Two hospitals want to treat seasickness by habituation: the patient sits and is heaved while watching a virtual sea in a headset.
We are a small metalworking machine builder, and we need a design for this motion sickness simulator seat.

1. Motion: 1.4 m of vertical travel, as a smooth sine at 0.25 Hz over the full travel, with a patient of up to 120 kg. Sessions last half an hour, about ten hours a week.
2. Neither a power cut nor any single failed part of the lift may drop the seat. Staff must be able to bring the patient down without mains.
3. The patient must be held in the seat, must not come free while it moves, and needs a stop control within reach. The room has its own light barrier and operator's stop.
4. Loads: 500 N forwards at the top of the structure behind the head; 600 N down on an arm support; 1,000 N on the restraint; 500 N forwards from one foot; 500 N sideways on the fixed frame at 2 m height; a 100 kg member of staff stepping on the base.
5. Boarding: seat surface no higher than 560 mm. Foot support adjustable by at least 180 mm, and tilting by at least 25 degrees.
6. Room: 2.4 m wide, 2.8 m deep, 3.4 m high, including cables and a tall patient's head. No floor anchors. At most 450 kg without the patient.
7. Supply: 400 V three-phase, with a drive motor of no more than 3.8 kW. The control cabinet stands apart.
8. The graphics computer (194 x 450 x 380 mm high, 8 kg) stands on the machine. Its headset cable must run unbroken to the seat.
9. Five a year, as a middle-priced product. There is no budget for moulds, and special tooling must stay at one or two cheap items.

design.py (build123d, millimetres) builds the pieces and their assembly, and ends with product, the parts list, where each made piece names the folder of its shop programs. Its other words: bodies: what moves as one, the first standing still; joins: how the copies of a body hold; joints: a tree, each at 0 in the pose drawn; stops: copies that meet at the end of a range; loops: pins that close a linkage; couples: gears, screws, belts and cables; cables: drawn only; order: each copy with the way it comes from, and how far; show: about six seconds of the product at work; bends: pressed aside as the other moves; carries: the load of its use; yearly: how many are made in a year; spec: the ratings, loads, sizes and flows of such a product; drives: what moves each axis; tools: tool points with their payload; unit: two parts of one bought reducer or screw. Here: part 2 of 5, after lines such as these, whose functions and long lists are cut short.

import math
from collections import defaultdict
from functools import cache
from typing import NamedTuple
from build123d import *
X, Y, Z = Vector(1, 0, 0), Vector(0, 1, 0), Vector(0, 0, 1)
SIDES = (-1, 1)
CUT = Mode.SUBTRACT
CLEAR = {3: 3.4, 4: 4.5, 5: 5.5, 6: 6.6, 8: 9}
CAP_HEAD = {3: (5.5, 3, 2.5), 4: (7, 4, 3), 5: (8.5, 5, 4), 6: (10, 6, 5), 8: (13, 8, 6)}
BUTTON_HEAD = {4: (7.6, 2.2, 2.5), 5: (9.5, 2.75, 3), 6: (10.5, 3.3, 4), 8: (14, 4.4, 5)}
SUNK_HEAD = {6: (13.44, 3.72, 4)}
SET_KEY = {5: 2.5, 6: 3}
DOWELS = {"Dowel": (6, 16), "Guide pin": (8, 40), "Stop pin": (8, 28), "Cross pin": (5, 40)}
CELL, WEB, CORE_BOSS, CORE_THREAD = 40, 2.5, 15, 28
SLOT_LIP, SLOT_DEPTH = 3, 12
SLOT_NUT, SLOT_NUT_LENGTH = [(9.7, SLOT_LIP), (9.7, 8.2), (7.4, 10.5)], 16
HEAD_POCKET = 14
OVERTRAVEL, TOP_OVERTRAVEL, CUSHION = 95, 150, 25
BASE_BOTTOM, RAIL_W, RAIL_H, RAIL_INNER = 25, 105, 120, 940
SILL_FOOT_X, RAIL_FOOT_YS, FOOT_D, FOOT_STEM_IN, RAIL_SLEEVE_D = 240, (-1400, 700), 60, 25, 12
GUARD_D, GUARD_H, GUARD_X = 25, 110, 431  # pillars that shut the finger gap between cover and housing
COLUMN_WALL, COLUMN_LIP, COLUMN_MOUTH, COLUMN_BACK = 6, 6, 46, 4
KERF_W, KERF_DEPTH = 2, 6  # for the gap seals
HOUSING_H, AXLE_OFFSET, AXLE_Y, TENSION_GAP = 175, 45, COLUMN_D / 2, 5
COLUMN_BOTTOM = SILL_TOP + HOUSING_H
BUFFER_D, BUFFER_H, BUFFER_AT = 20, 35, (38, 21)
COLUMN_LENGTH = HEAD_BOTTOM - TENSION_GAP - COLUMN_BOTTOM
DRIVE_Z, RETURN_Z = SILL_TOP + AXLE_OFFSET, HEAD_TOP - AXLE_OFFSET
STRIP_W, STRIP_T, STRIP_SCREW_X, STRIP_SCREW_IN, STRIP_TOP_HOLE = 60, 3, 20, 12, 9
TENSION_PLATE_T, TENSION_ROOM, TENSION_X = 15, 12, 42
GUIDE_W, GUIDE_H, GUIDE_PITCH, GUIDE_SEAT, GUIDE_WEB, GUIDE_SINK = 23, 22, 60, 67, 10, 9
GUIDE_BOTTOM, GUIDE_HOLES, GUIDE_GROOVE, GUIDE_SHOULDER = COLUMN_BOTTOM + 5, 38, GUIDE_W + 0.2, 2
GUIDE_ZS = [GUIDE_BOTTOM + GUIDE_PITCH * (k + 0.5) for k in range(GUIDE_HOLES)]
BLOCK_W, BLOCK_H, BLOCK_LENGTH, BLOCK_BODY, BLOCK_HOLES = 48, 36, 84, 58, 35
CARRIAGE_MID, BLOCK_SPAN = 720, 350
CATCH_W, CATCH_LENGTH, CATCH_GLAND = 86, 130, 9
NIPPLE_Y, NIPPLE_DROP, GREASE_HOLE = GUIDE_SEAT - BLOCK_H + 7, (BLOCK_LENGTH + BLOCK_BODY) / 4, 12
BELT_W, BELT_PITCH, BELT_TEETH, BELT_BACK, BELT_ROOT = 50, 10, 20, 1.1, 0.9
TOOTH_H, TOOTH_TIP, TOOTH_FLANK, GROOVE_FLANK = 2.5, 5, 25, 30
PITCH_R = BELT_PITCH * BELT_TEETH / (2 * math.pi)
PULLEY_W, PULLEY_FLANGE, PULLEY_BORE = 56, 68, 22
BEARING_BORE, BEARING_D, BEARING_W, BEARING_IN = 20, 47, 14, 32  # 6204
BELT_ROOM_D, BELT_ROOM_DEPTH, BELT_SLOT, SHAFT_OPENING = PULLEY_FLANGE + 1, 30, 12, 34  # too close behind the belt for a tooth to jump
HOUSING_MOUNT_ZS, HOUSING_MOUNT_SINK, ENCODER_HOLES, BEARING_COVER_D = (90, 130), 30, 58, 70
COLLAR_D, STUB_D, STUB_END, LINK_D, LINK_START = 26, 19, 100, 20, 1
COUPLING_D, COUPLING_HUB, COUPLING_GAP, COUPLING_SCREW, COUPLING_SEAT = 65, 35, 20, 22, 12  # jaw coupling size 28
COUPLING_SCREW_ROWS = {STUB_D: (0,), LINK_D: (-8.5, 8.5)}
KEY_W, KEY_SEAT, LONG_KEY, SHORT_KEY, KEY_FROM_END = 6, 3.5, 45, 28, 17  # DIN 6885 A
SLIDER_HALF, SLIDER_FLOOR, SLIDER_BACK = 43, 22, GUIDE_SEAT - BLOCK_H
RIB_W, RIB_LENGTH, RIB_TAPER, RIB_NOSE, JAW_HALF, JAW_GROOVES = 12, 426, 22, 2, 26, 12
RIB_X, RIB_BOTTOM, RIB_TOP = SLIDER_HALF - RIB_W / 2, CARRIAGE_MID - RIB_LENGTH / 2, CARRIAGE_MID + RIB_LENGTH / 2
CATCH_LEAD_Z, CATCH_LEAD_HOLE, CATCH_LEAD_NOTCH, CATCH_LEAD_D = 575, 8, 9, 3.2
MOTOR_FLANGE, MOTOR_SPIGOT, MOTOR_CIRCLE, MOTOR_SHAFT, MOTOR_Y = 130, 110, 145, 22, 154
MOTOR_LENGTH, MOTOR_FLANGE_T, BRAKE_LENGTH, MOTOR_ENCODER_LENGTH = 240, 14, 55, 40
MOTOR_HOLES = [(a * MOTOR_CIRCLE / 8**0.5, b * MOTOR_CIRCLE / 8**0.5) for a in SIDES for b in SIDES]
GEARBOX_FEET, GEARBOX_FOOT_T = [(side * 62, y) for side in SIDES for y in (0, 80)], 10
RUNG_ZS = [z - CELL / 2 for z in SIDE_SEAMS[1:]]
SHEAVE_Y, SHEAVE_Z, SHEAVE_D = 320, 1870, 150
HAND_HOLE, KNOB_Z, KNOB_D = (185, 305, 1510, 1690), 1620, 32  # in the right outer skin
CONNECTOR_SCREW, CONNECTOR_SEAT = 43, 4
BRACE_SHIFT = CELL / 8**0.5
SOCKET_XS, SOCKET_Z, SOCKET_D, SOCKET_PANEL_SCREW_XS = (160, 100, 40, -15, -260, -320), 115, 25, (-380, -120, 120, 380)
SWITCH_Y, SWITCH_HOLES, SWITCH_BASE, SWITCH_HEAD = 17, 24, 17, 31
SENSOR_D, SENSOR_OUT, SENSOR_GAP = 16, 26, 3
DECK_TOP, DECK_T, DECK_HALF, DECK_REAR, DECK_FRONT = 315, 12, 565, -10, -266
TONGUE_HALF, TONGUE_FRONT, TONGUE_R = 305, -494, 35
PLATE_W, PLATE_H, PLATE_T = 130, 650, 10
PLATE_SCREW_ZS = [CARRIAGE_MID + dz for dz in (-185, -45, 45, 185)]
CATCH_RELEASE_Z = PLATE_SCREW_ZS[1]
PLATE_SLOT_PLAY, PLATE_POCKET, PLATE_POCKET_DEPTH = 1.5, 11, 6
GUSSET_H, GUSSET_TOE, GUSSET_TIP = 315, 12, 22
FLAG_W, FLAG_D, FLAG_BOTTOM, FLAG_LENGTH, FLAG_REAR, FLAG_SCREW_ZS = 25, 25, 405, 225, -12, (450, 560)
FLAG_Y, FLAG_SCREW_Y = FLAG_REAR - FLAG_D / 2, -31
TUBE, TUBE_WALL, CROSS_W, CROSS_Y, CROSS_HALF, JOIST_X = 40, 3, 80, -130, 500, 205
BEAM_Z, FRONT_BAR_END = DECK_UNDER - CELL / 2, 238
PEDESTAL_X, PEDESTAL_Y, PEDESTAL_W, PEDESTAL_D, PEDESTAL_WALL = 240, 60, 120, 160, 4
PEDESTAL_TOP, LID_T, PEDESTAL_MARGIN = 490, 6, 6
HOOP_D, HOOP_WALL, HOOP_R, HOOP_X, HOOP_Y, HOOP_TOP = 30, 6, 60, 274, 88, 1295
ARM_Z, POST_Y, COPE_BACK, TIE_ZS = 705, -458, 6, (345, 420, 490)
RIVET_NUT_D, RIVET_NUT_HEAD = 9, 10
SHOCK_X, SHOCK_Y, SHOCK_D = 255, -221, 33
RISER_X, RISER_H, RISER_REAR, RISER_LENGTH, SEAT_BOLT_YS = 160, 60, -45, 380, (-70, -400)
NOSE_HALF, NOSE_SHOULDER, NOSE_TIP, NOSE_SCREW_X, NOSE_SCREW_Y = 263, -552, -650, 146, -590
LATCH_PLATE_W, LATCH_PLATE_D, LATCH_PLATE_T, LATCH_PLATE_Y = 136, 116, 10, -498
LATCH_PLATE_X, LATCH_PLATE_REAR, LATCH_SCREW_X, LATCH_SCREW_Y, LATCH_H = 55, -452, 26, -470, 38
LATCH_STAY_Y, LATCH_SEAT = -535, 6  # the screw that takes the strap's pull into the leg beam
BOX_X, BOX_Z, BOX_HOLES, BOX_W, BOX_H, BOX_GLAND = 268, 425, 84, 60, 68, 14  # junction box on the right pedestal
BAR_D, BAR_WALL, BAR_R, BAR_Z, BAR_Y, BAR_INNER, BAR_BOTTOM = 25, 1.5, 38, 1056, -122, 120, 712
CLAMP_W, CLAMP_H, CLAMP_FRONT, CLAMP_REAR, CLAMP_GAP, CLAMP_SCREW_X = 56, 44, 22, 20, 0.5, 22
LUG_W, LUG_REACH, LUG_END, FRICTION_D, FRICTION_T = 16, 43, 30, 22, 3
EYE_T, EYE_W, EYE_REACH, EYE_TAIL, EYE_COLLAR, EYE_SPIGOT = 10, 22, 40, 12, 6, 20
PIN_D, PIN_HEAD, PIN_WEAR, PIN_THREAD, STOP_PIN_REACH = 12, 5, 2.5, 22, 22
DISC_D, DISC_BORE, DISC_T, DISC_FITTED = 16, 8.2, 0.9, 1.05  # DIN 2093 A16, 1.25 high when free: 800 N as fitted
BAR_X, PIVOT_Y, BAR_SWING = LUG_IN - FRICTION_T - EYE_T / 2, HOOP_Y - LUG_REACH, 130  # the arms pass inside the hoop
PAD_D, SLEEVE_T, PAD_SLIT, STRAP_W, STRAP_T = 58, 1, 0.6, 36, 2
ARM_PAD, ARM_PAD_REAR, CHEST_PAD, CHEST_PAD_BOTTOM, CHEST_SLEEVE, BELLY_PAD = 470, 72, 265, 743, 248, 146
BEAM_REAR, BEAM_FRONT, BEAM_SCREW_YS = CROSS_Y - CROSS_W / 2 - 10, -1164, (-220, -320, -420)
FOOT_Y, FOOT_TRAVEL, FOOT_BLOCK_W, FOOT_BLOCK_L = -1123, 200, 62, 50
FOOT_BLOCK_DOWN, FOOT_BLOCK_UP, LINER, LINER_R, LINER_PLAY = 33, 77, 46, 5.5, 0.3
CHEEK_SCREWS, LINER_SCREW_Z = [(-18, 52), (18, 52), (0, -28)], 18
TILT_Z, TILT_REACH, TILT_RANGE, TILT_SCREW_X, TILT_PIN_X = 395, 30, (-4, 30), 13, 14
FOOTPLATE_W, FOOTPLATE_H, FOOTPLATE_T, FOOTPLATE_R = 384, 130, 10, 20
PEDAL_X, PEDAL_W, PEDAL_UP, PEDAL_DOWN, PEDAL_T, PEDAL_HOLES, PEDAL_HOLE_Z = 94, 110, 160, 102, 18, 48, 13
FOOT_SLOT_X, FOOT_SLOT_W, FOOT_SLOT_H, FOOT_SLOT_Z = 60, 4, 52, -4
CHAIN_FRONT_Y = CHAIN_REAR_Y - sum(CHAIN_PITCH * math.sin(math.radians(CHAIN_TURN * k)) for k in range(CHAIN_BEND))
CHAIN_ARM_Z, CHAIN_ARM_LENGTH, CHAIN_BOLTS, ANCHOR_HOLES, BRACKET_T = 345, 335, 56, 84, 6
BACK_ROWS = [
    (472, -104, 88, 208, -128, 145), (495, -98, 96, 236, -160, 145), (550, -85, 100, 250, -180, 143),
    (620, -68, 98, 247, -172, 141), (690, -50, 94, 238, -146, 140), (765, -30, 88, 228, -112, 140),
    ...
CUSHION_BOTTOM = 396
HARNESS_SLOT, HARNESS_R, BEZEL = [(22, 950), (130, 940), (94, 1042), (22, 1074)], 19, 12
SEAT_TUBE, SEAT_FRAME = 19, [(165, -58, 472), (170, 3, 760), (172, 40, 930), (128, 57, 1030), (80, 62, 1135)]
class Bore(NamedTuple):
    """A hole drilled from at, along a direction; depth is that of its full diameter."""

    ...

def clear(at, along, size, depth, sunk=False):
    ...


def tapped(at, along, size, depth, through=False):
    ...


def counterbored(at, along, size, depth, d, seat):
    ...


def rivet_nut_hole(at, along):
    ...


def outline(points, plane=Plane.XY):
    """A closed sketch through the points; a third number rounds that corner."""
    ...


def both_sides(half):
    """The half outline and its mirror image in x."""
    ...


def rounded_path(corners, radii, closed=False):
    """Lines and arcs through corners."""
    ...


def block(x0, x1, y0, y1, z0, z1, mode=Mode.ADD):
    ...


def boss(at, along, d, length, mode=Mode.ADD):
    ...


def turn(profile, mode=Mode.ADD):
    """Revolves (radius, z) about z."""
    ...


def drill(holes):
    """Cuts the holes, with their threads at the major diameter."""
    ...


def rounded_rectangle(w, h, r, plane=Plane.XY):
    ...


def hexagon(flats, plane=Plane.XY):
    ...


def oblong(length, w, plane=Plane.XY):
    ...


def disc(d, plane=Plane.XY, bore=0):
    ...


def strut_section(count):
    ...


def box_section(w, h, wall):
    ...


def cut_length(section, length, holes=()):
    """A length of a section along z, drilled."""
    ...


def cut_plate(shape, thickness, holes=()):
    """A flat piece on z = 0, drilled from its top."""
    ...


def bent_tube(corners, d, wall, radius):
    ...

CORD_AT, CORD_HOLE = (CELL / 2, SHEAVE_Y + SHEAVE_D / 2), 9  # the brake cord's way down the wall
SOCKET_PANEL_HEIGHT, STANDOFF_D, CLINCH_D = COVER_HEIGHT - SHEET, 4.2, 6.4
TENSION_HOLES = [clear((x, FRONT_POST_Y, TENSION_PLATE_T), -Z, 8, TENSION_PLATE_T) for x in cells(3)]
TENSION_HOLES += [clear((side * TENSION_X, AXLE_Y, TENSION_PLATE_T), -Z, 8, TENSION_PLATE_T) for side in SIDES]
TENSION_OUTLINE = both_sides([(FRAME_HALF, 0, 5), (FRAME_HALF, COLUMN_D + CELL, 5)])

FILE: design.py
def make_tension_plate():
    """Caps the post; its two screws draw the upper housing up and tighten the belt."""
    return cut_plate(outline(TENSION_OUTLINE), TENSION_PLATE_T, TENSION_HOLES)


# ---------------------------------------------------------------- carriage

TAB_IN, TAB_OUT = (PEDESTAL_X + side * (PEDESTAL_W / 2 + PEDESTAL_MARGIN) for side in SIDES)
PEDESTAL_REAR = PEDESTAL_Y + PEDESTAL_D / 2
TAB_REAR = PEDESTAL_REAR + PEDESTAL_MARGIN
DECK_OUTLINE = both_sides([
    (TONGUE_HALF, TONGUE_FRONT, TONGUE_R), (TONGUE_HALF, DECK_FRONT, 6), (DECK_HALF, DECK_FRONT), (DECK_HALF, DECK_REAR),
    (TAB_OUT, DECK_REAR, 6), (TAB_OUT, TAB_REAR, 10), (TAB_IN, TAB_REAR, 10), (TAB_IN, DECK_REAR, 6),
])
DECK_HOLES = [
    *(clear((0, y, DECK_T), -Z, 8, DECK_T) for y in BEAM_SCREW_YS),
    *(clear((side * RISER_X, y, DECK_T), -Z, 8, DECK_T) for side in SIDES for y in SEAT_BOLT_YS),
    *(tapped((side * x, y, DECK_T), -Z, 6, DECK_T, through=True) for side in SIDES for x, y in ((LATCH_PLATE_X, LATCH_PLATE_REAR), (LATCH_SCREW_X, LATCH_SCREW_Y))),
]


def deck_blank():
    """With the holes for the shock absorbers, and a drain under each pedestal."""
    with BuildSketch() as blank:
        add(outline(DECK_OUTLINE))
        with Locations(*((side * SHOCK_X, SHOCK_Y) for side in SIDES)):
            Circle(SHOCK_D / 2 + 0.25, mode=CUT)
        with Locations(*((side * PEDESTAL_X, PEDESTAL_Y) for side in SIDES)):
            Circle(35, mode=CUT)
    return blank.face()


def make_deck():
    return cut_plate(deck_blank(), DECK_T, DECK_HOLES)


PLATE_OUTLINE = both_sides([(PLATE_W / 2, 0), (PLATE_W / 2, PLATE_H, 2)])
PLATE_SLOTS = [(side * RIB_X, z - DECK_TOP) for side in SIDES for z in PLATE_SCREW_ZS]


def make_carriage_plate():
    """Its back and its slots are milled after welding, in line with the other plate's; the slots take up the columns' distance."""
    with BuildPart() as plate:
        extrude(outline(PLATE_OUTLINE), PLATE_T)
        for width, depth in ((CLEAR[6], PLATE_T), (PLATE_POCKET, PLATE_POCKET_DEPTH)):
            with BuildSketch(Plane.XY.offset(PLATE_T)):
                with Locations(*PLATE_SLOTS):
                    SlotCenterToCenter(2 * PLATE_SLOT_PLAY, width)
            extrude(amount=-depth, mode=CUT)
    return plate.part


PLATE_FRONT = DECK_REAR - PLATE_T
GUSSET_OUTLINE = [(0, 0), (PLATE_FRONT - DECK_FRONT, 0), (PLATE_FRONT - DECK_FRONT, GUSSET_TOE), (GUSSET_TIP, GUSSET_H), (0, GUSSET_H)]
GUSSET_HOLES = [tapped((PLATE_FRONT - FLAG_SCREW_Y, z - DECK_TOP, PLATE_T), -Z, 5, PLATE_T, through=True) for z in FLAG_SCREW_ZS]


def make_gusset():
    return cut_plate(outline(GUSSET_OUTLINE), PLATE_T, GUSSET_HOLES)


FLAG_HOLES = [clear((FLAG_W / 2, FLAG_SCREW_Y - FLAG_Y, z - FLAG_BOTTOM), -X, 5, FLAG_W) for z in FLAG_SCREW_ZS]


def make_flag():
    """A steel target that covers the whole sensing face of each limit switch."""
    return cut_length(rounded_rectangle(FLAG_W, FLAG_D, 0), FLAG_LENGTH, FLAG_HOLES)


def make_cross_tube():
    return cut_length(box_section(CROSS_W, TUBE, TUBE_WALL), 2 * CROSS_HALF)


JOIST_LENGTH = CROSS_Y - CROSS_W / 2 - TONGUE_FRONT


def make_joist():
    """Under the deck's tongue."""
    return cut_length(box_section(TUBE, TUBE, TUBE_WALL), JOIST_LENGTH)


FRONT_BAR_Y, FRONT_BAR_START = TONGUE_FRONT - TUBE / 2, CELL / 2 + 2
FRONT_BAR_LENGTH = FRONT_BAR_END - FRONT_BAR_START
FRONT_BAR_HOLES = [rivet_nut_hole((0, TUBE / 2, x - FRONT_BAR_START), -Y) for x in (LATCH_PLATE_X, NOSE_SCREW_X)]


def make_front_bar():
    return cut_length(box_section(TUBE, TUBE, TUBE_WALL), FRONT_BAR_LENGTH, FRONT_BAR_HOLES)


PEDESTAL_LENGTH = PEDESTAL_TOP - LID_T - DECK_TOP
PEDESTAL_HOLES = [tapped((BOX_X - PEDESTAL_X, PEDESTAL_D / 2, BOX_Z - DECK_TOP + side * BOX_HOLES / 2), -Y, 4, PEDESTAL_WALL, through=True) for side in SIDES]


def make_pedestal():
    return cut_length(box_section(PEDESTAL_W, PEDESTAL_D, PEDESTAL_WALL), PEDESTAL_LENGTH, PEDESTAL_HOLES)


def lid_blank():
    """With a vent under the hoop's foot."""
    with BuildSketch() as blank:
        RectangleRounded(PEDESTAL_W, PEDESTAL_D, 1.5 * PEDESTAL_WALL)
        with Locations((HOOP_X - PEDESTAL_X, HOOP_Y - PEDESTAL_Y)):
            Circle(6, mode=CUT)
    return blank.face()


def make_pedestal_lid():
    return cut_plate(lid_blank(), LID_T)


CHAIN_BOLT_YS = [CHAIN_FRONT_Y + side * CHAIN_BOLTS / 2 for side in SIDES]
CHAIN_ARM_HOLES = [rivet_nut_hole((0, TUBE / 2, y - PEDESTAL_REAR), -Y) for y in CHAIN_BOLT_YS]


def make_chain_arm():
    """Carries the drag chain's moving end."""
    return cut_length(box_section(TUBE, TUBE, TUBE_WALL), CHAIN_ARM_LENGTH, CHAIN_ARM_HOLES)


HOOP_PATH = [(-HOOP_X, 0, 0), (-HOOP_X, 0, HOOP_TOP - PEDESTAL_TOP), (HOOP_X, 0, HOOP_TOP - PEDESTAL_TOP), (HOOP_X, 0, 0)]


def make_hoop():
    return bent_tube(HOOP_PATH, HOOP_D, HOOP_WALL, HOOP_R)


ARM_PATH = [(0, 0, 0), (0, 0, ARM_Z - DECK_TOP), (0, HOOP_Y - COPE_BACK - POST_Y, ARM_Z - DECK_TOP)]
ARM_COPE = Bore((0, HOOP_Y - POST_Y, ARM_Z - DECK_TOP + HOOP_D / 2), -Z, HOOP_D, HOOP_D)


def make_armrest():
    """Post and arm in one tube, coped to the hoop."""
    with BuildPart() as armrest:
        add(bent_tube(ARM_PATH, HOOP_D, HOOP_WALL, HOOP_R))
        drill([ARM_COPE])
    return armrest.part


RISER_HOLES = [clear((0, RISER_H / 2, y - RISER_REAR + RISER_LENGTH), -Y, 8, RISER_H) for y in SEAT_BOLT_YS]


def make_seat_riser():
    return cut_length(box_section(TUBE, RISER_H, TUBE_WALL), RISER_LENGTH, RISER_HOLES)


NOSE_OUTLINE = both_sides([(0, NOSE_TIP, 60), (NOSE_HALF, NOSE_SHOULDER, 10), (NOSE_HALF, TONGUE_FRONT)])
NOSE_SCREWS = [(side * NOSE_SCREW_X, FRONT_BAR_Y) for side in SIDES]
LATCH_FRONT_SCREWS = [(side * LATCH_PLATE_X, FRONT_BAR_Y) for side in SIDES]
NOSE_HOLES = [clear((x, y, DECK_T), -Z, 6, DECK_T) for x, y in [*NOSE_SCREWS, *LATCH_FRONT_SCREWS, (0, NOSE_SCREW_Y), (0, LATCH_STAY_Y)]]


def make_nose_plate():
    return cut_plate(outline(NOSE_OUTLINE), DECK_T, NOSE_HOLES)


LATCH_SCREWS = [*((side * LATCH_SCREW_X, LATCH_SCREW_Y) for side in SIDES), (0, LATCH_STAY_Y)]
LATCH_PLATE_SCREWS = [*LATCH_SCREWS, *LATCH_FRONT_SCREWS, *((side * LATCH_PLATE_X, LATCH_PLATE_REAR) for side in SIDES)]
LATCH_PLATE_HOLES = [clear((x, y - LATCH_PLATE_Y, LATCH_PLATE_T), -Z, 6, LATCH_PLATE_T) for x, y in LATCH_PLATE_SCREWS]


def make_latch_plate():
    return cut_plate(rounded_rectangle(LATCH_PLATE_W, LATCH_PLATE_D, 5), LATCH_PLATE_T, LATCH_PLATE_HOLES)


# ---------------------------------------------------------------- shoulder bar

LUG_OUT, LUG_FILLET = LUG_W - CLAMP_W / 2, 8.5
LUG_OUTLINE = [
    (-CLAMP_W / 2, -CLAMP_GAP), (-CLAMP_W / 2, -LUG_REACH - LUG_END, 2), (LUG_OUT, -LUG_REACH - LUG_END, 2),
    (LUG_OUT, -CLAMP_FRONT, LUG_FILLET), (CLAMP_W / 2, -CLAMP_FRONT, 2), (CLAMP_W / 2, -CLAMP_GAP),
]
CAP_OUTLINE = both_sides([(CLAMP_W / 2, CLAMP_GAP), (CLAMP_W / 2, CLAMP_REAR, 2)])
STOP_PIN_DROP = (EYE_W + DOWELS["Stop pin"][0]) / 2
LUG_HOLES = [tapped((side * CLAMP_SCREW_X, -CLAMP_GAP, 0), -Y, 6, CLAMP_FRONT - CLAMP_GAP, through=side > 0) for side in SIDES]
LUG_HOLES += [Bore((LUG_OUT - LUG_W / 2, -LUG_REACH, CLAMP_H / 2), -Z, DOWELS["Cross pin"][0], CLAMP_H, ream=True)]
LUG_HOLES += [Bore((-CLAMP_W / 2, -LUG_REACH, 0), X, PIN_D, LUG_W, ream=True)]
LUG_HOLES += [Bore((-CLAMP_W / 2, -LUG_REACH - STOP_PIN_REACH, side * STOP_PIN_DROP), X, DOWELS["Stop pin"][0], LUG_W, ream=True) for side in SIDES]
CAP_HOLES = [clear((side * CLAMP_SCREW_X, CLAMP_REAR, 0), -Y, 6, CLAMP_REAR - CLAMP_GAP) for side in SIDES]


def clamp_section(points):
    with BuildSketch() as section:
        add(outline(points))
        Circle(HOOP_D / 2, mode=CUT)
    return section.face()


def make_clamp_half(points, holes):
    """Lug and cap squeeze the hoop between them; the lug carries the bar's pivot and stop pin, and is turned over for the left side."""
    with BuildPart() as half:
        extrude(clamp_section(points), CLAMP_H / 2, both=True)
        drill(holes)
    return half.part


BAR_START = PIVOT_Y - EYE_REACH - EYE_COLLAR
BAR_HALF = [(BAR_X, BAR_START - PIVOT_Y, 0), (BAR_X, BAR_Y - PIVOT_Y, 0), (BAR_INNER, BAR_Y - PIVOT_Y, 0), (BAR_INNER, BAR_Y - PIVOT_Y, BAR_BOTTOM - BAR_Z)]
BAR_PATH = both_sides(BAR_HALF)


def make_shoulder_bar():
    return bent_tube(BAR_PATH, BAR_D, BAR_WALL, BAR_R)


EYE_SHOULDER, EYE_SPIGOT_D = EYE_REACH + EYE_COLLAR, BAR_D - 2 * BAR_WALL - 0.2
EYE_PROFILE = [
    (BAR_D / 2 - 1, -EYE_TAIL), (BAR_D / 2, 1 - EYE_TAIL), (BAR_D / 2, EYE_SHOULDER), (EYE_SPIGOT_D / 2, EYE_SHOULDER),
    (EYE_SPIGOT_D / 2, EYE_SHOULDER + EYE_SPIGOT - 1), (EYE_SPIGOT_D / 2 - 1, EYE_SHOULDER + EYE_SPIGOT),
]
EYE_HOLE = Bore((EYE_T / 2, 0, 0), -X, PIN_D, EYE_T, ream=True)


def make_bar_eye():
    with BuildPart() as eye:
        turn([(0, -EYE_TAIL), *EYE_PROFILE, (0, EYE_SHOULDER + EYE_SPIGOT)])
        for side in SIDES:
            block(side * EYE_T / 2, side * BAR_D, -BAR_D, BAR_D, -EYE_TAIL, EYE_REACH, CUT)
            block(-BAR_D, BAR_D, side * EYE_W / 2, side * BAR_D, -EYE_TAIL, EYE_REACH, CUT)
        drill([EYE_HOLE])
    return eye.part


PIN_GRIP = 2 * FRICTION_T + EYE_T
PIN_SHANK, PIN_R, PIN_RELIEF, PIN_NECK = PIN_GRIP + LUG_W - PIN_WEAR, PIN_D / 2 - 0.025, 3, 6.2
PIN_TIP = PIN_SHANK + PIN_THREAD
PIN_SLOT = (PIN_GRIP + LUG_W / 2 - 0.75, DOWELS["Cross pin"][0] + PIN_WEAR + 0.1, DOWELS["Cross pin"][0] + 0.1)  # middle, length, width
PIN_PROFILE = [
    (FRICTION_D / 2, 0), (PIN_R, 0), (PIN_R, PIN_SHANK - 0.5), (PIN_R - 0.5, PIN_SHANK), (4, PIN_SHANK), (4, PIN_TIP - 1), (3, PIN_TIP),
]


def make_pivot_pin():
    """Draws the eye between two friction washers. The cross pin in its slot keeps it in and from turning, so the bar can't work the lever loose."""
    middle, length, width = PIN_SLOT
    with BuildPart() as pin:
        turn([(0, -PIN_HEAD), (FRICTION_D / 2 - 1, -PIN_HEAD), (FRICTION_D / 2, 1 - PIN_HEAD), *PIN_PROFILE, (0, PIN_TIP)])
        extrude(disc(PIN_D, Plane.XY.offset(PIN_SHANK), PIN_NECK), PIN_RELIEF, mode=CUT)
        extrude(oblong(length, width, Plane((0, 0, middle), x_dir=Z, z_dir=X)), PIN_D, both=True, mode=CUT)
    return pin.part


BELLY_FOAM = (BELLY_PAD - STRAP_W) / 2 - 1
FOAMS = {"Arm foam": (HOOP_D, ARM_PAD), "Chest foam": (BAR_D, CHEST_PAD), "Belly foam": (BAR_D, BELLY_FOAM)}
SLEEVES = {"Arm sleeve": ARM_PAD, "Chest sleeve": CHEST_SLEEVE, "Belly sleeve": BELLY_PAD}
STRAP_SLOT = 14


def foam_section(bore):
    """The armrests are welded at both ends, so their foam is slit."""
    with BuildSketch() as section:
        Circle(PAD_D / 2 - SLEEVE_T)
        Circle(bore / 2, mode=CUT)
        if bore == HOOP_D:
            Rectangle(PAD_D, PAD_SLIT, align=(Align.MIN, Align.CENTER), mode=CUT)
    return section.face()


def make_foam(name):
    bore, length = FOAMS[name]
    return cut_length(foam_section(bore), length)


def make_sleeve(name):
    """White leather round the foam, its seam at +x; the belly sleeve lets the strap out opposite."""
    with BuildPart() as sleeve:
        extrude(disc(PAD_D, bore=PAD_D - 2 * SLEEVE_T), SLEEVES[name])
        if name == "Belly sleeve":
            block(-PAD_D, 0, -STRAP_SLOT / 2, STRAP_SLOT / 2, BELLY_FOAM, BELLY_PAD - BELLY_FOAM, CUT)
    return sleeve.part


# ---------------------------------------------------------------- footrest

BEAM_LENGTH = BEAM_REAR - BEAM_FRONT


def make_leg_beam():
    return cut_length(strut_section(1), BEAM_LENGTH)


CHEEK_T = (FOOT_BLOCK_W - LINER) / 2
FOOT_BLOCK_OUTLINE = [
    (LINER / 2, -FOOT_BLOCK_DOWN), (-FOOT_BLOCK_W / 2, -FOOT_BLOCK_DOWN, 3), (-FOOT_BLOCK_W / 2, FOOT_BLOCK_UP, 3), (LINER / 2, FOOT_BLOCK_UP),
    (LINER / 2, LINER / 2), (-LINER / 2, LINER / 2, LINER_R), (-LINER / 2, -LINER / 2, LINER_R), (LINER / 2, -LINER / 2),
]
PIVOT_SEAT = 16
FOOT_BLOCK_HOLES = [
    clear((0, FOOT_BLOCK_UP, 0), -Y, 8, PIVOT_SEAT),
    *(Bore((side * TILT_PIN_X, FOOT_BLOCK_UP, 0), -Y, 6.2, 8) for side in SIDES),
    Bore((0, -FOOT_BLOCK_DOWN, 0), Y, HEAD_POCKET, FOOT_BLOCK_DOWN + FOOT_BLOCK_UP - PIVOT_SEAT, flat=True),
    tapped((-FOOT_BLOCK_W / 2, 0, 0), X, 8, CHEEK_T, through=True),
    *(tapped((LINER / 2, up, along), -X, 5, 10) for along, up in CHEEK_SCREWS),
]
CHEEK_OUTLINE = both_sides([(FOOT_BLOCK_L / 2, -FOOT_BLOCK_DOWN), (FOOT_BLOCK_L / 2, FOOT_BLOCK_UP)])
CHEEK_HOLES = [clear((x, y, CHEEK_T), -Z, 5, CHEEK_T) for x, y in CHEEK_SCREWS] + [tapped((0, LINER_SCREW_Z, CHEEK_T), -Z, 5, CHEEK_T, through=True)]


def make_footrest_block():
    """Slides on the leg beam; the pivot's screw goes up through the window before the liner is in."""
    return cut_length(outline(FOOT_BLOCK_OUTLINE, Plane.XY.offset(-FOOT_BLOCK_L / 2)), FOOT_BLOCK_L, FOOT_BLOCK_HOLES)


def make_footrest_cheek():
    """Closes the block's window; its set screw takes up the liner's play."""
    return cut_plate(outline(CHEEK_OUTLINE), CHEEK_T, CHEEK_HOLES)


def make_slide_liner():
    """Keeps aluminium off aluminium; the clamp lever's stud passes through it."""
    with BuildPart() as liner:
        extrude(rounded_rectangle(LINER - 0.2, LINER - 0.2, LINER_R), FOOT_BLOCK_L / 2, both=True)
        Box(CELL + 2 * LINER_PLAY, CELL + 2 * LINER_PLAY, FOOT_BLOCK_L, mode=CUT)
        boss((0, 0, 0), -X, 8.4, LINER, CUT)
    return liner.part


PEDAL_SCREWS = [(side * PEDAL_X + dx * PEDAL_HOLES / 2, PEDAL_HOLE_Z) for side in SIDES for dx in SIDES]
FOOT_SLOTS = [(side * PEDAL_X + dx * FOOT_SLOT_X, FOOT_SLOT_Z) for side in SIDES for dx in SIDES]
FOOTPLATE_HOLES = [clear((x, y, FOOTPLATE_T), -Z, 6, FOOTPLATE_T) for x, y in PEDAL_SCREWS]
FOOTPLATE_HOLES += [clear((side * TILT_SCREW_X, 0, FOOTPLATE_T), -Z, 6, FOOTPLATE_T, sunk=True) for side in SIDES]


def make_footplate():
    with BuildPart() as plate:
        with BuildSketch():
            RectangleRounded(FOOTPLATE_W, FOOTPLATE_H, FOOTPLATE_R)
            with Locations(*FOOT_SLOTS):
                SlotOverall(FOOT_SLOT_H, FOOT_SLOT_W, rotation=90, mode=CUT)
        extrude(amount=FOOTPLATE_T)
        drill(FOOTPLATE_HOLES)
    return plate.part


# ---------------------------------------------------------------- bought: fasteners and fittings


def make_screw(standard, d, length):
    shank = [(0, -length), (d / 2 - 0.6, -length), (d / 2, 0.6 - length)]
    head_d, head_h, key = {"ISO4762": CAP_HEAD, "ISO7380": BUTTON_HEAD, "ISO10642": SUNK_HEAD}[standard][d]
    r, top = head_d / 2, 0 if standard == "ISO10642" else head_h
    with BuildPart() as screw:
        if standard == "ISO4762":
            turn([*shank, (d / 2, 0), (r, 0), (r, 0.9 * head_h), (0.9 * r, head_h), (0, head_h)])
        elif standard == "ISO7380":
            turn([*shank, (d / 2, 0), (r, 0), (r, 0.15 * head_h), (0.8 * r, 0.62 * head_h), (0.45 * r, head_h), (0, head_h)])
        else:
            turn([*shank, (d / 2, -head_h), (r, 0), (0, 0)])
        extrude(hexagon(key, Plane.XY.offset(top)), -0.55 * head_h, mode=CUT)
    return screw.part


def make_set_screw(d, length):
    with BuildPart() as screw:
        turn([(0, -length), (d / 2 - 0.6, -length), (d / 2, 0.6 - length), (d / 2, 0), (0, 0)])
        extrude(hexagon(SET_KEY[d]), -0.39 * length, mode=CUT)
    return screw.part


def make_dowel(d, length):
    return make_revolved([(0, 0), (0.4 * d, 0), (d / 2, d / 10), (d / 2, length - d / 10), (0.4 * d, length), (0, length)])


def make_nut(d, flats, height):
    with BuildPart() as nut:
        extrude(hexagon(flats), height)
        boss((0, 0, 0), Z, d, height, CUT)
    return nut.part


def make_ring(d, bore, height):
    return cut_length(disc(d, bore=bore), height)


def make_slot_nut(d):
    """z = 0 is the profile's face, x runs along the slot."""
    with BuildPart() as nut:
        extrude(outline([(w, -depth) for w, depth in both_sides(SLOT_NUT)], Plane.YZ), SLOT_NUT_LENGTH / 2, both=True)
        boss((0, 0, 0), -Z, d, SLOT_DEPTH, CUT)
    return nut.part


def make_revolved(profile):
    with BuildPart() as piece:
        turn(profile)
    return piece.part


def make_key(length):
    return cut_length(oblong(length, KEY_W), KEY_W)


FOOT_STEM_TOP, FOOT_NUT_H = BASE_BOTTOM + FOOT_STEM_IN, 6.8
FOOT = [(0, 0), (FOOT_D / 2, 0), (FOOT_D / 2, 6, 2), (9, 13), (4, 14), (4, FOOT_STEM_TOP), (0, FOOT_STEM_TOP)]
BUFFER = [(0, -10), (3, -10), (3, 0), (BUFFER_D / 2, 0), (BUFFER_D / 2, BUFFER_H, 2), (0, BUFFER_H)]
GUARD = [(0, -10), (4, -10), (4, 0), (GUARD_D / 2, 0), (GUARD_D / 2, GUARD_H, 1), (0, GUARD_H)]
CORD_BUSH = [(2.5, 1.5), (7, 1.5), (7, 0), (CORD_HOLE / 2 - 0.05, 0), (CORD_HOLE / 2 - 0.05, -CELL - 1), (2.5, -CELL - 1)]
CLINCH = [(2.5, -0.9), (CLINCH_D / 2, -0.9), (CLINCH_D / 2, 0), (4.35, 0), (4.35, 2), (2.5, 2)]
RIVET_NUT = [
    (3.3, 0), (RIVET_NUT_HEAD / 2, 0), (RIVET_NUT_D / 2, -0.5), (RIVET_NUT_D / 2, -TUBE_WALL), (6, -TUBE_WALL), (6, -4.5),
    (RIVET_NUT_D / 2, -4.5), (RIVET_NUT_D / 2, -14), (3, -14), (3, -5), (3.3, -5),
]
KNOB = [(2, 0), (KNOB_D / 2, 0, 12), (KNOB_D / 2, -KNOB_D, 9), (5, -KNOB_D), (5, 10 - KNOB_D), (2, 10 - KNOB_D)]
PLUG_R = GREASE_HOLE / 2 - 0.05
HOLE_PLUG = [
    (0, 1), (7.5, 1), (7.5, 0), (PLUG_R, 0), (PLUG_R, -COLUMN_WALL), (PLUG_R + 0.45, -COLUMN_WALL), (PLUG_R - 0.4, -COLUMN_WALL - 2),
    (PLUG_R - 1, -COLUMN_WALL - 2), (PLUG_R - 1, 0), (0, 0),
]
DISC_CONE = DISC_FITTED - DISC_T
DISC_SPRING = [
    (DISC_D / 2, 0), (DISC_D / 2, DISC_T), (DISC_BORE / 2 + 0.5, DISC_FITTED), (DISC_BORE / 2, DISC_FITTED), (DISC_BORE / 2, DISC_CONE), (DISC_D / 2 - 0.5, 0),
]
SHEATH_D, SHEATH_SOCKET, ADJUSTER_CUP, ADJUSTER_STEM = 8, 12, 16, CELL + 10
ADJUSTER = [
    (2.3, ADJUSTER_STEM), (4, ADJUSTER_STEM), (4, 0), (7, 0), (7, -ADJUSTER_CUP), (SHEATH_D / 2 + 0.1, -ADJUSTER_CUP),
    (SHEATH_D / 2 + 0.1, SHEATH_SOCKET - ADJUSTER_CUP), (2.3, SHEATH_SOCKET - ADJUSTER_CUP),
]
SOCKET = [(0, -25), (10, -25), (10, -12), (SOCKET_D / 2, -12), (SOCKET_D / 2, 0), (16, 0), (16, 3), (11.5, 3), (11.5, 22), (0, 22)]
RAIL_PEGS = [(a * (RAIL_W / 2 - 2 * WEB), b * (RAIL_H / 2 - 2 * WEB), 2 * WEB) for a in SIDES for b in SIDES]


def make_end_cap(w, h, pegs):
    with BuildPart() as cap:
        extrude(rounded_rectangle(w, h, 2), 3)
        for x, y, d in pegs:
            boss((x, y, 0), -Z, d + 0.09, 10)
    return cap.part


def make_tube_plug(w, h):
    w_in, h_in = w - 2 * TUBE_WALL + 0.09, h - 2 * TUBE_WALL + 0.09
    with BuildPart() as plug:
        extrude(rounded_rectangle(w, h, 1.5 * TUBE_WALL), 3)
        extrude(rounded_rectangle(w_in - 3, h_in - 3, 1), -12)
        for depth in (2, 6, 10):
            extrude(rounded_rectangle(w_in, h_in, 2, Plane.XY.offset(-depth)), -2)
        extrude(rounded_rectangle(w_in - 6, h_in - 6, 1), -12, mode=CUT)
    return plug.part


def make_cable_tie():
    """Round the post and the stop button's lead."""
    with BuildPart() as tie:
        for grow, mode in ((1, Mode.ADD), (0, CUT)):
            r, tip = HOOP_D / 2 + grow, HOOP_D / 2 + 7 + grow
            extrude(outline([(-r, -r, r), (6 + grow / 2, -r, r), (tip, -4, 3), (tip, 4, 3), (6 + grow / 2, r, r), (-r, r, r)]), 4, mode=mode)
        block(HOOP_D / 2 + 7.5, HOOP_D / 2 + 12, -2.5, 2.5, -0.5, 4.5)
    return tie.part


def make_tie_base():
    with BuildPart() as base:
        extrude(rounded_rectangle(20, 20, 2), 1.5)
        extrude(rounded_rectangle(10, 10, 1), 4.5)
        block(-5, 5, -2.2, 2.2, 1.5, 3.2, CUT)
    return base.part


def make_lead_clip():
    """z runs out from the face that it sticks to, x along the lead."""
    with BuildPart() as clip:
        block(-8, 8, -4, 4, 0, CATCH_LEAD_NOTCH - 1.5)
        boss((-8, 0, CATCH_LEAD_NOTCH / 2), X, CATCH_LEAD_D, 16, CUT)
        block(-8, 8, -1, 1, CATCH_LEAD_NOTCH / 2, CATCH_LEAD_NOTCH, CUT)
    return clip.part


LUG_T, LUG_TAIL = 1.5, 19


def make_earth_lug():
    with BuildPart() as lug:
        boss((0, 0, 0), Z, 14, LUG_T)
        block(0, -LUG_TAIL, -2, 2, 0, LUG_T)
        boss((-LUG_TAIL, 0, 3.5), X, 6, 10)
        boss((0, 0, 0), Z, 5.3, LUG_T, CUT)
    return lug.part


CONNECTOR_BASE = CELL * 2**0.5


def make_connector():
    """45 degree connector: its long face lies on z = 0, the brace meets the face towards -x."""
    inward, seat = (X - Z).normalized(), Vector(BRACE_SHIFT, 0, BRACE_SHIFT)
    with BuildPart() as connector:
        extrude(outline([(0, 0), (CONNECTOR_BASE, 0), (CONNECTOR_BASE / 2, CONNECTOR_BASE / 2)], Plane.XZ), CELL / 2, both=True)
        drill([clear(seat, inward, 8, 5), Bore(seat + inward * 5, inward, 14.6, 30)])
        drill([clear((CONNECTOR_SCREW, 0, 0), Z, 6, CONNECTOR_SEAT), Bore((CONNECTOR_SCREW, 0, CONNECTOR_SEAT), Z, 11, 20)])
    return connector.part


# ---------------------------------------------------------------- bought: guide and drive

GUIDE_TOP = GUIDE_SEAT - GUIDE_H
GUIDE_OUTLINE = [(GUIDE_W / 2 - inset, GUIDE_SEAT - up) for inset, up in ((0, 0), (0, 7), (3, 10), (3, 14), (0, 17), (0, 19.5), (2.5, GUIDE_H))]
RUNNER_TAPS = [tapped((a * BLOCK_HOLES / 2, SLIDER_BACK, b * BLOCK_HOLES / 2), Y, 6, 9, through=True) for a in SIDES for b in SIDES]


def make_guide_rail():
    holes = [hole for z in GUIDE_ZS for hole in counterbored((0, GUIDE_TOP, z - GUIDE_BOTTOM), Y, 6, GUIDE_H, 11, GUIDE_SINK)]
    return cut_length(outline(both_sides(GUIDE_OUTLINE)), GUIDE_HOLES * GUIDE_PITCH, holes)


def runner(width, length, body):
    channel = [(x + 0.05, y - 0.3 * (y == GUIDE_TOP)) for x, y in GUIDE_OUTLINE]
    block(-width / 2, width / 2, SLIDER_BACK, GUIDE_SEAT - 5, -body / 2, body / 2)
    block(1 - width / 2, width / 2 - 1, SLIDER_BACK + 1, GUIDE_SEAT - 5, -length / 2, length / 2)
    extrude(outline(both_sides(channel)), length / 2, both=True, mode=CUT)
    drill(RUNNER_TAPS)


def make_ball_block():
    """With its grease nipple in the side of the lower end cap."""
    with BuildPart() as ball_block:
        runner(BLOCK_W, BLOCK_LENGTH, BLOCK_BODY)
        boss((BLOCK_W / 2 - 1, NIPPLE_Y, -NIPPLE_DROP), X, 6.5, 13)
    return ball_block.part


def make_rail_clamp():
    """With its gland, and two sunk pins that release it when they are pushed in."""
    with BuildPart() as clamp:
        runner(CATCH_W, CATCH_LENGTH, CATCH_LENGTH - 20)
        boss((0, NIPPLE_Y, -CATCH_LENGTH / 2), -Z, 7, CATCH_GLAND)
        for side in SIDES:
            boss((side * RIB_X, SLIDER_BACK, CATCH_RELEASE_Z - CARRIAGE_MID), Y, 7, 2, CUT)
    return clamp.part

def make_gap_seal(side):
    """A lip that closes the gap beside the cover strip, folded in where the slider's rib passes."""
    rib, back, lip = SLIDER_HALF + 0.1, COLUMN_MOUTH - 1, 1.2
    low, high = RIB_BOTTOM - COLUMN_BOTTOM, RIB_TOP - COLUMN_BOTTOM
    with BuildPart() as seal:
        block(side * back, side * COLUMN_MOUTH, 0, COLUMN_LIP, 0, COLUMN_LENGTH)
        block(side * back, side * (COLUMN_MOUTH + KERF_DEPTH), (COLUMN_LIP - KERF_W) / 2, (COLUMN_LIP + KERF_W) / 2, 0, COLUMN_LENGTH)
        block(side * rib, side * back, 0, lip, 0, COLUMN_LENGTH)
        block(side * rib, side * (rib + lip), 0, RIB_W + 1, low, high)
        for z0, z1 in ((0, low), (high, COLUMN_LENGTH)):
            block(side * (STRIP_W / 2 - 1), side * rib, 0, lip, z0, z1)
    return seal.part


def keyed_bore(d, z0, z1):
    boss((0, 0, z0), Z, d, z1 - z0, CUT)
    block(0, d / 2 + 2.8, -KEY_W / 2, KEY_W / 2, z0, z1, CUT)


def make_pulley():
    r, flank = PITCH_R - BELT_ROOT - 0.03, (TOOTH_H + 0.1) * math.tan(math.radians(TOOTH_FLANK))
    tip = TOOTH_TIP / 2 + 0.25
    with BuildPart() as pulley:
        Cylinder(r, PULLEY_W - 4)
        groove = outline([(r - TOOTH_H - 0.1, -tip), (r + 0.1, -tip - flank), (r + 0.1, tip + flank), (r - TOOTH_H - 0.1, tip)])
        extrude([groove.rotate(Axis.Z, 360 * k / BELT_TEETH) for k in range(BELT_TEETH)], PULLEY_W / 2, both=True, mode=CUT)
        for side in SIDES:
            boss((0, 0, side * PULLEY_W / 2), -Z * side, PULLEY_FLANGE, 2)
        boss((0, 0, 0), Z, 28, BEARING_IN)
        keyed_bore(PULLEY_BORE, -PULLEY_W / 2, BEARING_IN)
    return pulley.part


BELT_SPAN = RETURN_Z - DRIVE_Z
BELT_COUNT = round(2 * BELT_SPAN / BELT_PITCH) + BELT_TEETH


def belt_point(run, along, inward):
    """(y, z) beside the pitch line, which runs up the front strand from the lower pulley's middle."""
    half = BELT_SPAN + math.pi * PITCH_R
    turned, run = divmod(run, half)
    angle = max(run - BELT_SPAN, 0) / PITCH_R
    y = -(PITCH_R - inward) * math.cos(angle) + along * math.sin(angle)
    z = min(run, BELT_SPAN) + (PITCH_R - inward) * math.sin(angle) + along * math.cos(angle)
    return (-y, BELT_SPAN - z) if turned else (y, z)


def make_belt():
    root = TOOTH_TIP / 2 + TOOTH_H * math.tan(math.radians(TOOTH_FLANK))
    tooth = [(-root, BELT_ROOT - 0.25), (-TOOTH_TIP / 2, BELT_ROOT + TOOTH_H), (TOOTH_TIP / 2, BELT_ROOT + TOOTH_H), (root, BELT_ROOT - 0.25)]
    with BuildPart() as belt:
        extrude(oblong(BELT_SPAN + 2 * (PITCH_R + BELT_BACK), 2 * (PITCH_R + BELT_BACK), Plane((0, 0, BELT_SPAN / 2), x_dir=Z, z_dir=X)), BELT_W / 2, both=True)
        teeth = outline([belt_point(k * BELT_PITCH, *corner) for k in range(BELT_COUNT) for corner in tooth], Plane.YZ.offset(-BELT_W / 2))
        extrude(teeth, BELT_W, dir=X, mode=CUT)
    return belt.part


COUPLING_HUBS = {-1: STUB_D, 1: LINK_D}
COUPLING_HUB_Z, SHELL_GAP = (COUPLING_GAP + COUPLING_HUB) / 2, 0.5
COUPLING_TAPS = [
    tapped((SHELL_GAP, y * COUPLING_SCREW, end * COUPLING_HUB_Z + z), X, 8, 15)
    for end, bore in COUPLING_HUBS.items() for z in COUPLING_SCREW_ROWS[bore] for y in SIDES
]


def make_coupling():
    """Two half hubs with jaws and spider between them. The link shaft's has no key and grips at any angle, so that the belts can be phased."""
    with BuildPart() as coupling:
        Cylinder(COUPLING_D / 2 - 1, COUPLING_GAP - 1)
        for end, bore in COUPLING_HUBS.items():
            near, far = end * (COUPLING_GAP - 1) / 2, end * (COUPLING_GAP / 2 + COUPLING_HUB)
            boss((0, 0, near), Z * end, COUPLING_D, abs(far - near))
            block(-COUPLING_D, SHELL_GAP, -COUPLING_D, COUPLING_D, near, far, CUT)
            boss((0, 0, near), Z * end, bore, abs(far - near), CUT)
        keyed_bore(STUB_D, -COUPLING_GAP / 2 - COUPLING_HUB, (1 - COUPLING_GAP) / 2)
        drill(COUPLING_TAPS)
    return coupling.part


def make_coupling_shell(bore):
    with BuildPart() as shell:
        extrude(disc(COUPLING_D, bore=bore), COUPLING_HUB / 2, both=True)
        block(-SHELL_GAP, COUPLING_D, -COUPLING_D, COUPLING_D, -COUPLING_HUB, COUPLING_HUB, CUT)
        for y, z in ((side * COUPLING_SCREW, z) for side in SIDES for z in COUPLING_SCREW_ROWS[bore]):
            drill(counterbored((-COUPLING_D / 2, y, z), X, 8, COUPLING_D / 2, HEAD_POCKET, COUPLING_D / 2 - COUPLING_SEAT))
    return shell.part


GEARBOX_FACE, OUTPUT_D, OUTPUT_HALF, OUTPUT_SHOULDER = MOTOR_Y - AXLE_Y, 35, 54, 35.9
GEARBOX_TAPS = [tapped((x, GEARBOX_FACE, z), -Y, 8, 12, through=True) for x, z in MOTOR_HOLES]


def make_gearbox_case():
    foot_top = GEARBOX_FOOT_T - AXLE_OFFSET
    with BuildPart() as case:
        extrude(rounded_rectangle(96, 2 * AXLE_OFFSET, 8, Plane.YZ), 50, both=True)
        block(-75, 75, -62, 44, -AXLE_OFFSET, foot_top)
        boss((0, 0, 0), Y, 80, GEARBOX_FACE)
        extrude(rounded_rectangle(MOTOR_FLANGE, MOTOR_FLANGE, 10, Plane((0, GEARBOX_FACE, 0), x_dir=X, z_dir=-Y)), 12)
        boss((-36, 0, 0), X, 78, 72, CUT)
        boss((-50, 0, 0), X, OUTPUT_D + 0.06, 100, CUT)
        boss((0, 0, 0), Y, 40.06, GEARBOX_FACE, CUT)
        boss((0, 60, 0), Y, 56, GEARBOX_FACE - 65.9, CUT)
        boss((0, GEARBOX_FACE, 0), -Y, MOTOR_SPIGOT + 0.04, 4.5, CUT)
        drill(GEARBOX_TAPS + [clear((x, y - AXLE_Y, foot_top), -Z, 8, GEARBOX_FOOT_T) for x, y in GEARBOX_FEET])
    return case.part


def make_gearbox_output():
    """Hollow shaft with the crown wheel."""
    with BuildPart() as output:
        boss((0, 0, -OUTPUT_HALF), Z, OUTPUT_D, 2 * OUTPUT_HALF)
        boss((0, 0, -OUTPUT_SHOULDER), Z, 44, 6)
        turn([(0, 12), (22, 12), (37, 9), (37, 20), (22, 22), (22, OUTPUT_SHOULDER), (0, OUTPUT_SHOULDER)])
        keyed_bore(LINK_D, -OUTPUT_HALF, OUTPUT_HALF)
    return output.part


PINION = [(0, GEARBOX_FACE - 23), (6, GEARBOX_FACE - 23), (8.2, GEARBOX_FACE - 38), (8.2, 60), (20, 60), (20, 43.9), (26, 43.9), (26, 6), (0, 6)]
ROTOR = [
    (0, 55), (MOTOR_SHAFT / 2, 55), (MOTOR_SHAFT / 2, 4), (15, 4), (15, -25.1), (37.4, -25.1), (37.4, 25.1 - MOTOR_LENGTH), (15, 25.1 - MOTOR_LENGTH),
    *((r, -MOTOR_LENGTH - back) for r, back in ((15, 12), (50, 12), (50, 20), (6, 20), (6, BRAKE_LENGTH + 15), (0, BRAKE_LENGTH + 15))),
]
MOTOR_PLUG_X, MOTOR_PLUG_BACK = 80, 235
RELEASE_X, RELEASE_DROP, RELEASE_LEVER = 104, 25, 36


def make_gearbox_pinion():
    with BuildPart() as pinion:
        turn(PINION)
        keyed_bore(MOTOR_SHAFT, 6, 56)
    return pinion.part


def make_servo_rotor():
    """With its key, and the brake's disc."""
    with BuildPart() as rotor:
        turn(ROTOR)
        extrude(oblong(LONG_KEY - 5, KEY_W, Plane((MOTOR_SHAFT / 2 - KEY_SEAT, 0, 30), x_dir=Z, z_dir=X)), KEY_W)
    return rotor.part


def make_servo_stator():
    half, corner = MOTOR_FLANGE / 2, MOTOR_FLANGE / 2 * math.tan(math.pi / 8)
    with BuildPart() as stator:
        extrude(rounded_rectangle(MOTOR_FLANGE, MOTOR_FLANGE, 10), -MOTOR_FLANGE_T)
        extrude(outline(both_sides([(corner, -half), (half, -corner), (half, corner), (corner, half)])), -MOTOR_LENGTH)
        boss((0, 0, 0), Z, MOTOR_SPIGOT, 4)
        boss((0, 0, 35 - MOTOR_PLUG_BACK), X, 24, MOTOR_PLUG_X)
        boss((MOTOR_PLUG_X, 0, -MOTOR_PLUG_BACK), Z, 26, 50)
        boss((0, 0, 4), -Z, 30.06, MOTOR_LENGTH + 4, CUT)
        boss((0, 0, -25), -Z, 76, MOTOR_LENGTH - 50, CUT)
        drill([clear((x, y, 0), -Z, 8, MOTOR_FLANGE_T) for x, y in MOTOR_HOLES])
    return stator.part


def make_servo_brake():
    """With the lever that releases it by hand, and the socket for that lever's Bowden sheath."""
    with BuildPart() as brake:
        turn([(16, 0), (60, 0), (60, -BRAKE_LENGTH), (7, -BRAKE_LENGTH), (7, -20.3), (51, -20.3), (51, -11.7), (16, -11.7)])
        block(52, RELEASE_X + 6, -RELEASE_DROP - 4, 4 - RELEASE_DROP, -RELEASE_LEVER, 10 - RELEASE_LEVER)
        block(50, RELEASE_X + 8, -RELEASE_DROP - 8, 8 - RELEASE_DROP, -BRAKE_LENGTH, 5 - BRAKE_LENGTH)
        boss((RELEASE_X, -RELEASE_DROP, -BRAKE_LENGTH), -Z, 14, SHEATH_SOCKET)
        boss((RELEASE_X, -RELEASE_DROP, -BRAKE_LENGTH), -Z, SHEATH_D + 0.2, SHEATH_SOCKET, CUT)
        boss((RELEASE_X, -RELEASE_DROP, -BRAKE_LENGTH), Z, 5, 5, CUT)
        boss((55, 20, -40), X, 12, 14)
    return brake.part


MOTOR_ENCODER = [
    (7, 0), (35, 0), (35, -MOTOR_ENCODER_LENGTH, 4), (11, -MOTOR_ENCODER_LENGTH),
    (11, -MOTOR_ENCODER_LENGTH - 18), (0, -MOTOR_ENCODER_LENGTH - 18), (0, -17), (7, -17),
]
BELT_ENCODER_H, BELT_ENCODER_FLANGE = 26, 3


def make_belt_encoder():
    with BuildPart() as encoder:
        turn([(0, 0), (19, 0), (19, BELT_ENCODER_H, 2), (0, BELT_ENCODER_H)])
        boss((0, 0, 0), Z, BEARING_COVER_D, BELT_ENCODER_FLANGE)
        boss((0, 0, 0), -Z, SHAFT_OPENING - 0.1, 7)
        drill([clear((side * ENCODER_HOLES / 2, 0, BELT_ENCODER_FLANGE), -Z, 4, BELT_ENCODER_FLANGE) for side in SIDES])
    return encoder.part


def make_switch_part(bottom, top, reach):
    """z runs out from the column, x along it; the head's sensing face looks forward at the flag."""
    with BuildPart() as part:
        block(-19, 19, -reach, 15, bottom, top)
        if bottom < SENSOR_OUT < top:
            boss((0, 0, SENSOR_OUT), -Y, SENSOR_D, SWITCH_Y - FLAG_REAR - SENSOR_GAP)
        for side in SIDES:
            drill(counterbored((side * SWITCH_HOLES / 2, 0, SWITCH_BASE + SWITCH_HEAD), -Z, 4, SWITCH_BASE + SWITCH_HEAD, 8, 9))
    return part.part


HANGER_H, HANGER_SCREW = RUNG_ZS[2] - CELL / 2 - SHEAVE_Z, 28
SHEAVE = [(6.05, -9), *((SHEAVE_D / 2 + dr, z) for dr, z in ((5, -9), (5, -6), (-3, -2), (-3, 2), (5, 6), (5, 9))), (6.05, 9)]


def make_sheave_hanger():
    with BuildPart() as hanger:
        block(-12, 12, -HANGER_SCREW - 10, HANGER_SCREW + 10, HANGER_H - 6, HANGER_H)
        block(-12, 12, -15, 15, SHEAVE_D / 2 + 12, HANGER_H)
        block(9.1, 13, -15, 15, -15, SHEAVE_D / 2 + 30)
        boss((-9.1, 0, 0), X, 12, 20)
        boss((-9.1, 0, 0), -X, 20, 3)
        drill([clear((0, side * HANGER_SCREW, HANGER_H), -Z, 6, 6) for side in SIDES])
    return hanger.part


# ---------------------------------------------------------------- bought: on the carriage

SHOCK_TIP = OVERTRAVEL - DECK_TOP  # meets the floor as the sliders meet their buffers
SHOCK_NECK, SHOCK_END, SHOCK_PISTON = -112, -140, -110
SHOCK_BODY = [
    (0, 20), (SHOCK_D / 2, 20), (SHOCK_D / 2, -DECK_T), (19, -DECK_T), (19, SHOCK_NECK), (14, SHOCK_NECK), (14, SHOCK_END + 2), (16, SHOCK_END + 2),
    (16, SHOCK_END), (5, SHOCK_END), (5, SHOCK_PISTON), (12, SHOCK_PISTON), (12, SHOCK_PISTON + 10 + CUSHION), (0, SHOCK_PISTON + 10 + CUSHION),
]
SHOCK_COLLAR = [(14, SHOCK_NECK), (18.5, SHOCK_NECK), (18.5, SHOCK_END + 2), (14, SHOCK_END + 2)]
SHOCK_CAP = [(0, 27), (20, 27, 3), (22, 10), (24, 9), (24, 0), (SHOCK_D / 2, 0), (SHOCK_D / 2, 22), (0, 22)]


def make_shock_rod():
    """Piston rod with its return spring and button."""
    wire, turns = 3, 5
    piston = [(0, SHOCK_PISTON + 10), (12, SHOCK_PISTON + 10), (12, SHOCK_PISTON), (5, SHOCK_PISTON)]
    with BuildPart() as rod:
        turn([*piston, (5, SHOCK_TIP + 8), (15, SHOCK_TIP + 8), (15, SHOCK_TIP + 3), (9, SHOCK_TIP), (0, SHOCK_TIP)])
        height = SHOCK_END - SHOCK_TIP - 6 - wire / 2
        coil = Edge.make_helix(height / turns, height, 13, center=(0, 0, SHOCK_TIP + 6))
        sweep(disc(wire, Plane(coil @ 0, z_dir=coil % 0)), coil, is_frenet=True)
    return rod.part


def seat_wire(runs, plane):
    """A closed section, symmetric in x, from the runs of its right half; creases lie between the runs."""
    flip = lambda run: [(-x, y) for x, y in reversed(run)]
    first, *middle, last = runs
    curves = [flip(first)[:-1] + first, *middle, last + flip(last)[1:], *(flip(run) for run in reversed(middle))]
    return Wire([Edge.make_spline([plane.from_local_coords((x, y, 0)) for x, y in run], parameters=list(range(len(run)))) for run in curves])


def smooth_rows(rows, count):
    """Rows at even steps, on curves that pass through the given ones without overshoot."""
    steps = [math.dist(a, b) for a, b in zip(rows, rows[1:])]
    rates = [[(v - u) / h for u, v in zip(a, b)] for a, b, h in zip(rows, rows[1:], steps)]
    slopes = [rates[0], *([2 * p * q / (p + q) if p * q > 0 else 0 for p, q in zip(a, b)] for a, b in zip(rates, rates[1:])), rates[-1]]
    out = []
    for i in range(count):
        run, k = i * sum(steps) / (count - 1), 0
        while k < len(steps) - 1 and run > steps[k]:
            run, k = run - steps[k], k + 1
        t, h = run / steps[k], steps[k]
        weights = ((1 + 2 * t) * (1 - t) ** 2, t * (1 - t) ** 2 * h, t * t * (3 - 2 * t), t * t * (t - 1) * h)
        out.append([sum(w * v for w, v in zip(weights, values)) for values in zip(rows[k], slopes[k], rows[k + 1], slopes[k + 1])])
    return out


def back_section(z, face, thickness, half, tip, seam):
    rear, wing, edge = face + thickness, half - seam, min(thickness / 3, 22)
    sink = min(4, thickness / 12)
    panel = [(0, face - sink), (seam / 2, face - 0.8 * sink), (seam, face + sink / 2)]
    bolster = [
        panel[-1], (seam + 0.3 * wing, face + 0.42 * (tip - face) - sink / 2), (seam + 0.58 * wing, face + 0.88 * (tip - face) - sink / 4),
        (half - 0.8 * edge, tip + 0.1 * edge), (half, tip + 1.2 * edge), (half - 0.16 * (face - tip) - 0.15 * edge, tip + 0.62 * (rear - tip)),
        (half - 0.33 * (face - tip) - edge, rear - 0.25 * edge),
    ]
    return seat_wire([panel, bolster, [bolster[-1], (bolster[-1][0] / 2, rear), (0, rear)]], Plane.XY.offset(z))


def cushion_section(y, top, half, crest, seam):
    wing, edge = half - seam, min((half - seam) / 4, 20)
    panel = [(0, top + 2), (seam / 2, top + 1), (seam, top - 7)]
    bolster = [
        panel[-1], (seam + 0.3 * wing, top + 0.5 * (crest - top) - 3), (seam + 0.6 * wing, crest - 3), (half - 0.4 * edge, crest - 3 - 0.9 * edge),
        *((half - inset * edge, CUSHION_BOTTOM + up * (crest - CUSHION_BOTTOM)) for inset, up in ((0, 0.55), (0.45, 0.2), (1.5, 0))),
    ]
    return seat_wire([panel, bolster, [bolster[-1], (0, CUSHION_BOTTOM)]], Plane((0, y, 0), x_dir=X, z_dir=-Y))


def harness_slot(side, inset, y):
    """The outline of a harness slot, drawn in by inset, on the plane at y."""
    slot = outline([(side * x, z, HARNESS_R) for x, z in HARNESS_SLOT], Plane((0, y, 0), x_dir=X, z_dir=-Y))
    return Face(slot.outer_wire().offset_2d(-inset)) if inset else slot


BEZEL_FRONT, BEZEL_REAR = 13, 90


def make_harness_bezel(side):
    with BuildPart() as bezel:
        extrude(harness_slot(side, 0, BEZEL_FRONT), BEZEL_REAR - BEZEL_FRONT, dir=Y)
        fillet(bezel.faces().sort_by(Axis.Y)[0].edges(), 4)
        extrude(harness_slot(side, BEZEL, BEZEL_FRONT), BEZEL_REAR - BEZEL_FRONT, dir=Y, mode=CUT)
    return bezel.part


def seat_frame_bar(bore=0):
    corners = [Vector(p) for p in both_sides(SEAT_FRAME)]
    path = Wire(rounded_path(corners, [45] * len(corners)))
    return Solid.sweep(disc(SEAT_TUBE, Plane(corners[0], z_dir=corners[1] - corners[0]), bore), path)


def make_seat_frame():
    """The steel hoop inside the back."""
    with BuildPart() as frame:
        add(seat_frame_bar(SEAT_TUBE - 3))
        split(bisect_by=Plane.XY.offset(BACK_ROWS[0][0] + 4))
    return frame.part


def make_seat_back():
    with BuildPart() as back:
        add(Solid.make_loft([back_section(*row) for row in smooth_rows(BACK_ROWS, 30)]))
        for side in SIDES:
            extrude(harness_slot(side, 0, BEZEL_FRONT - 60), 160, dir=Y, mode=CUT)
        add(seat_frame_bar(), mode=CUT)
    return back.part
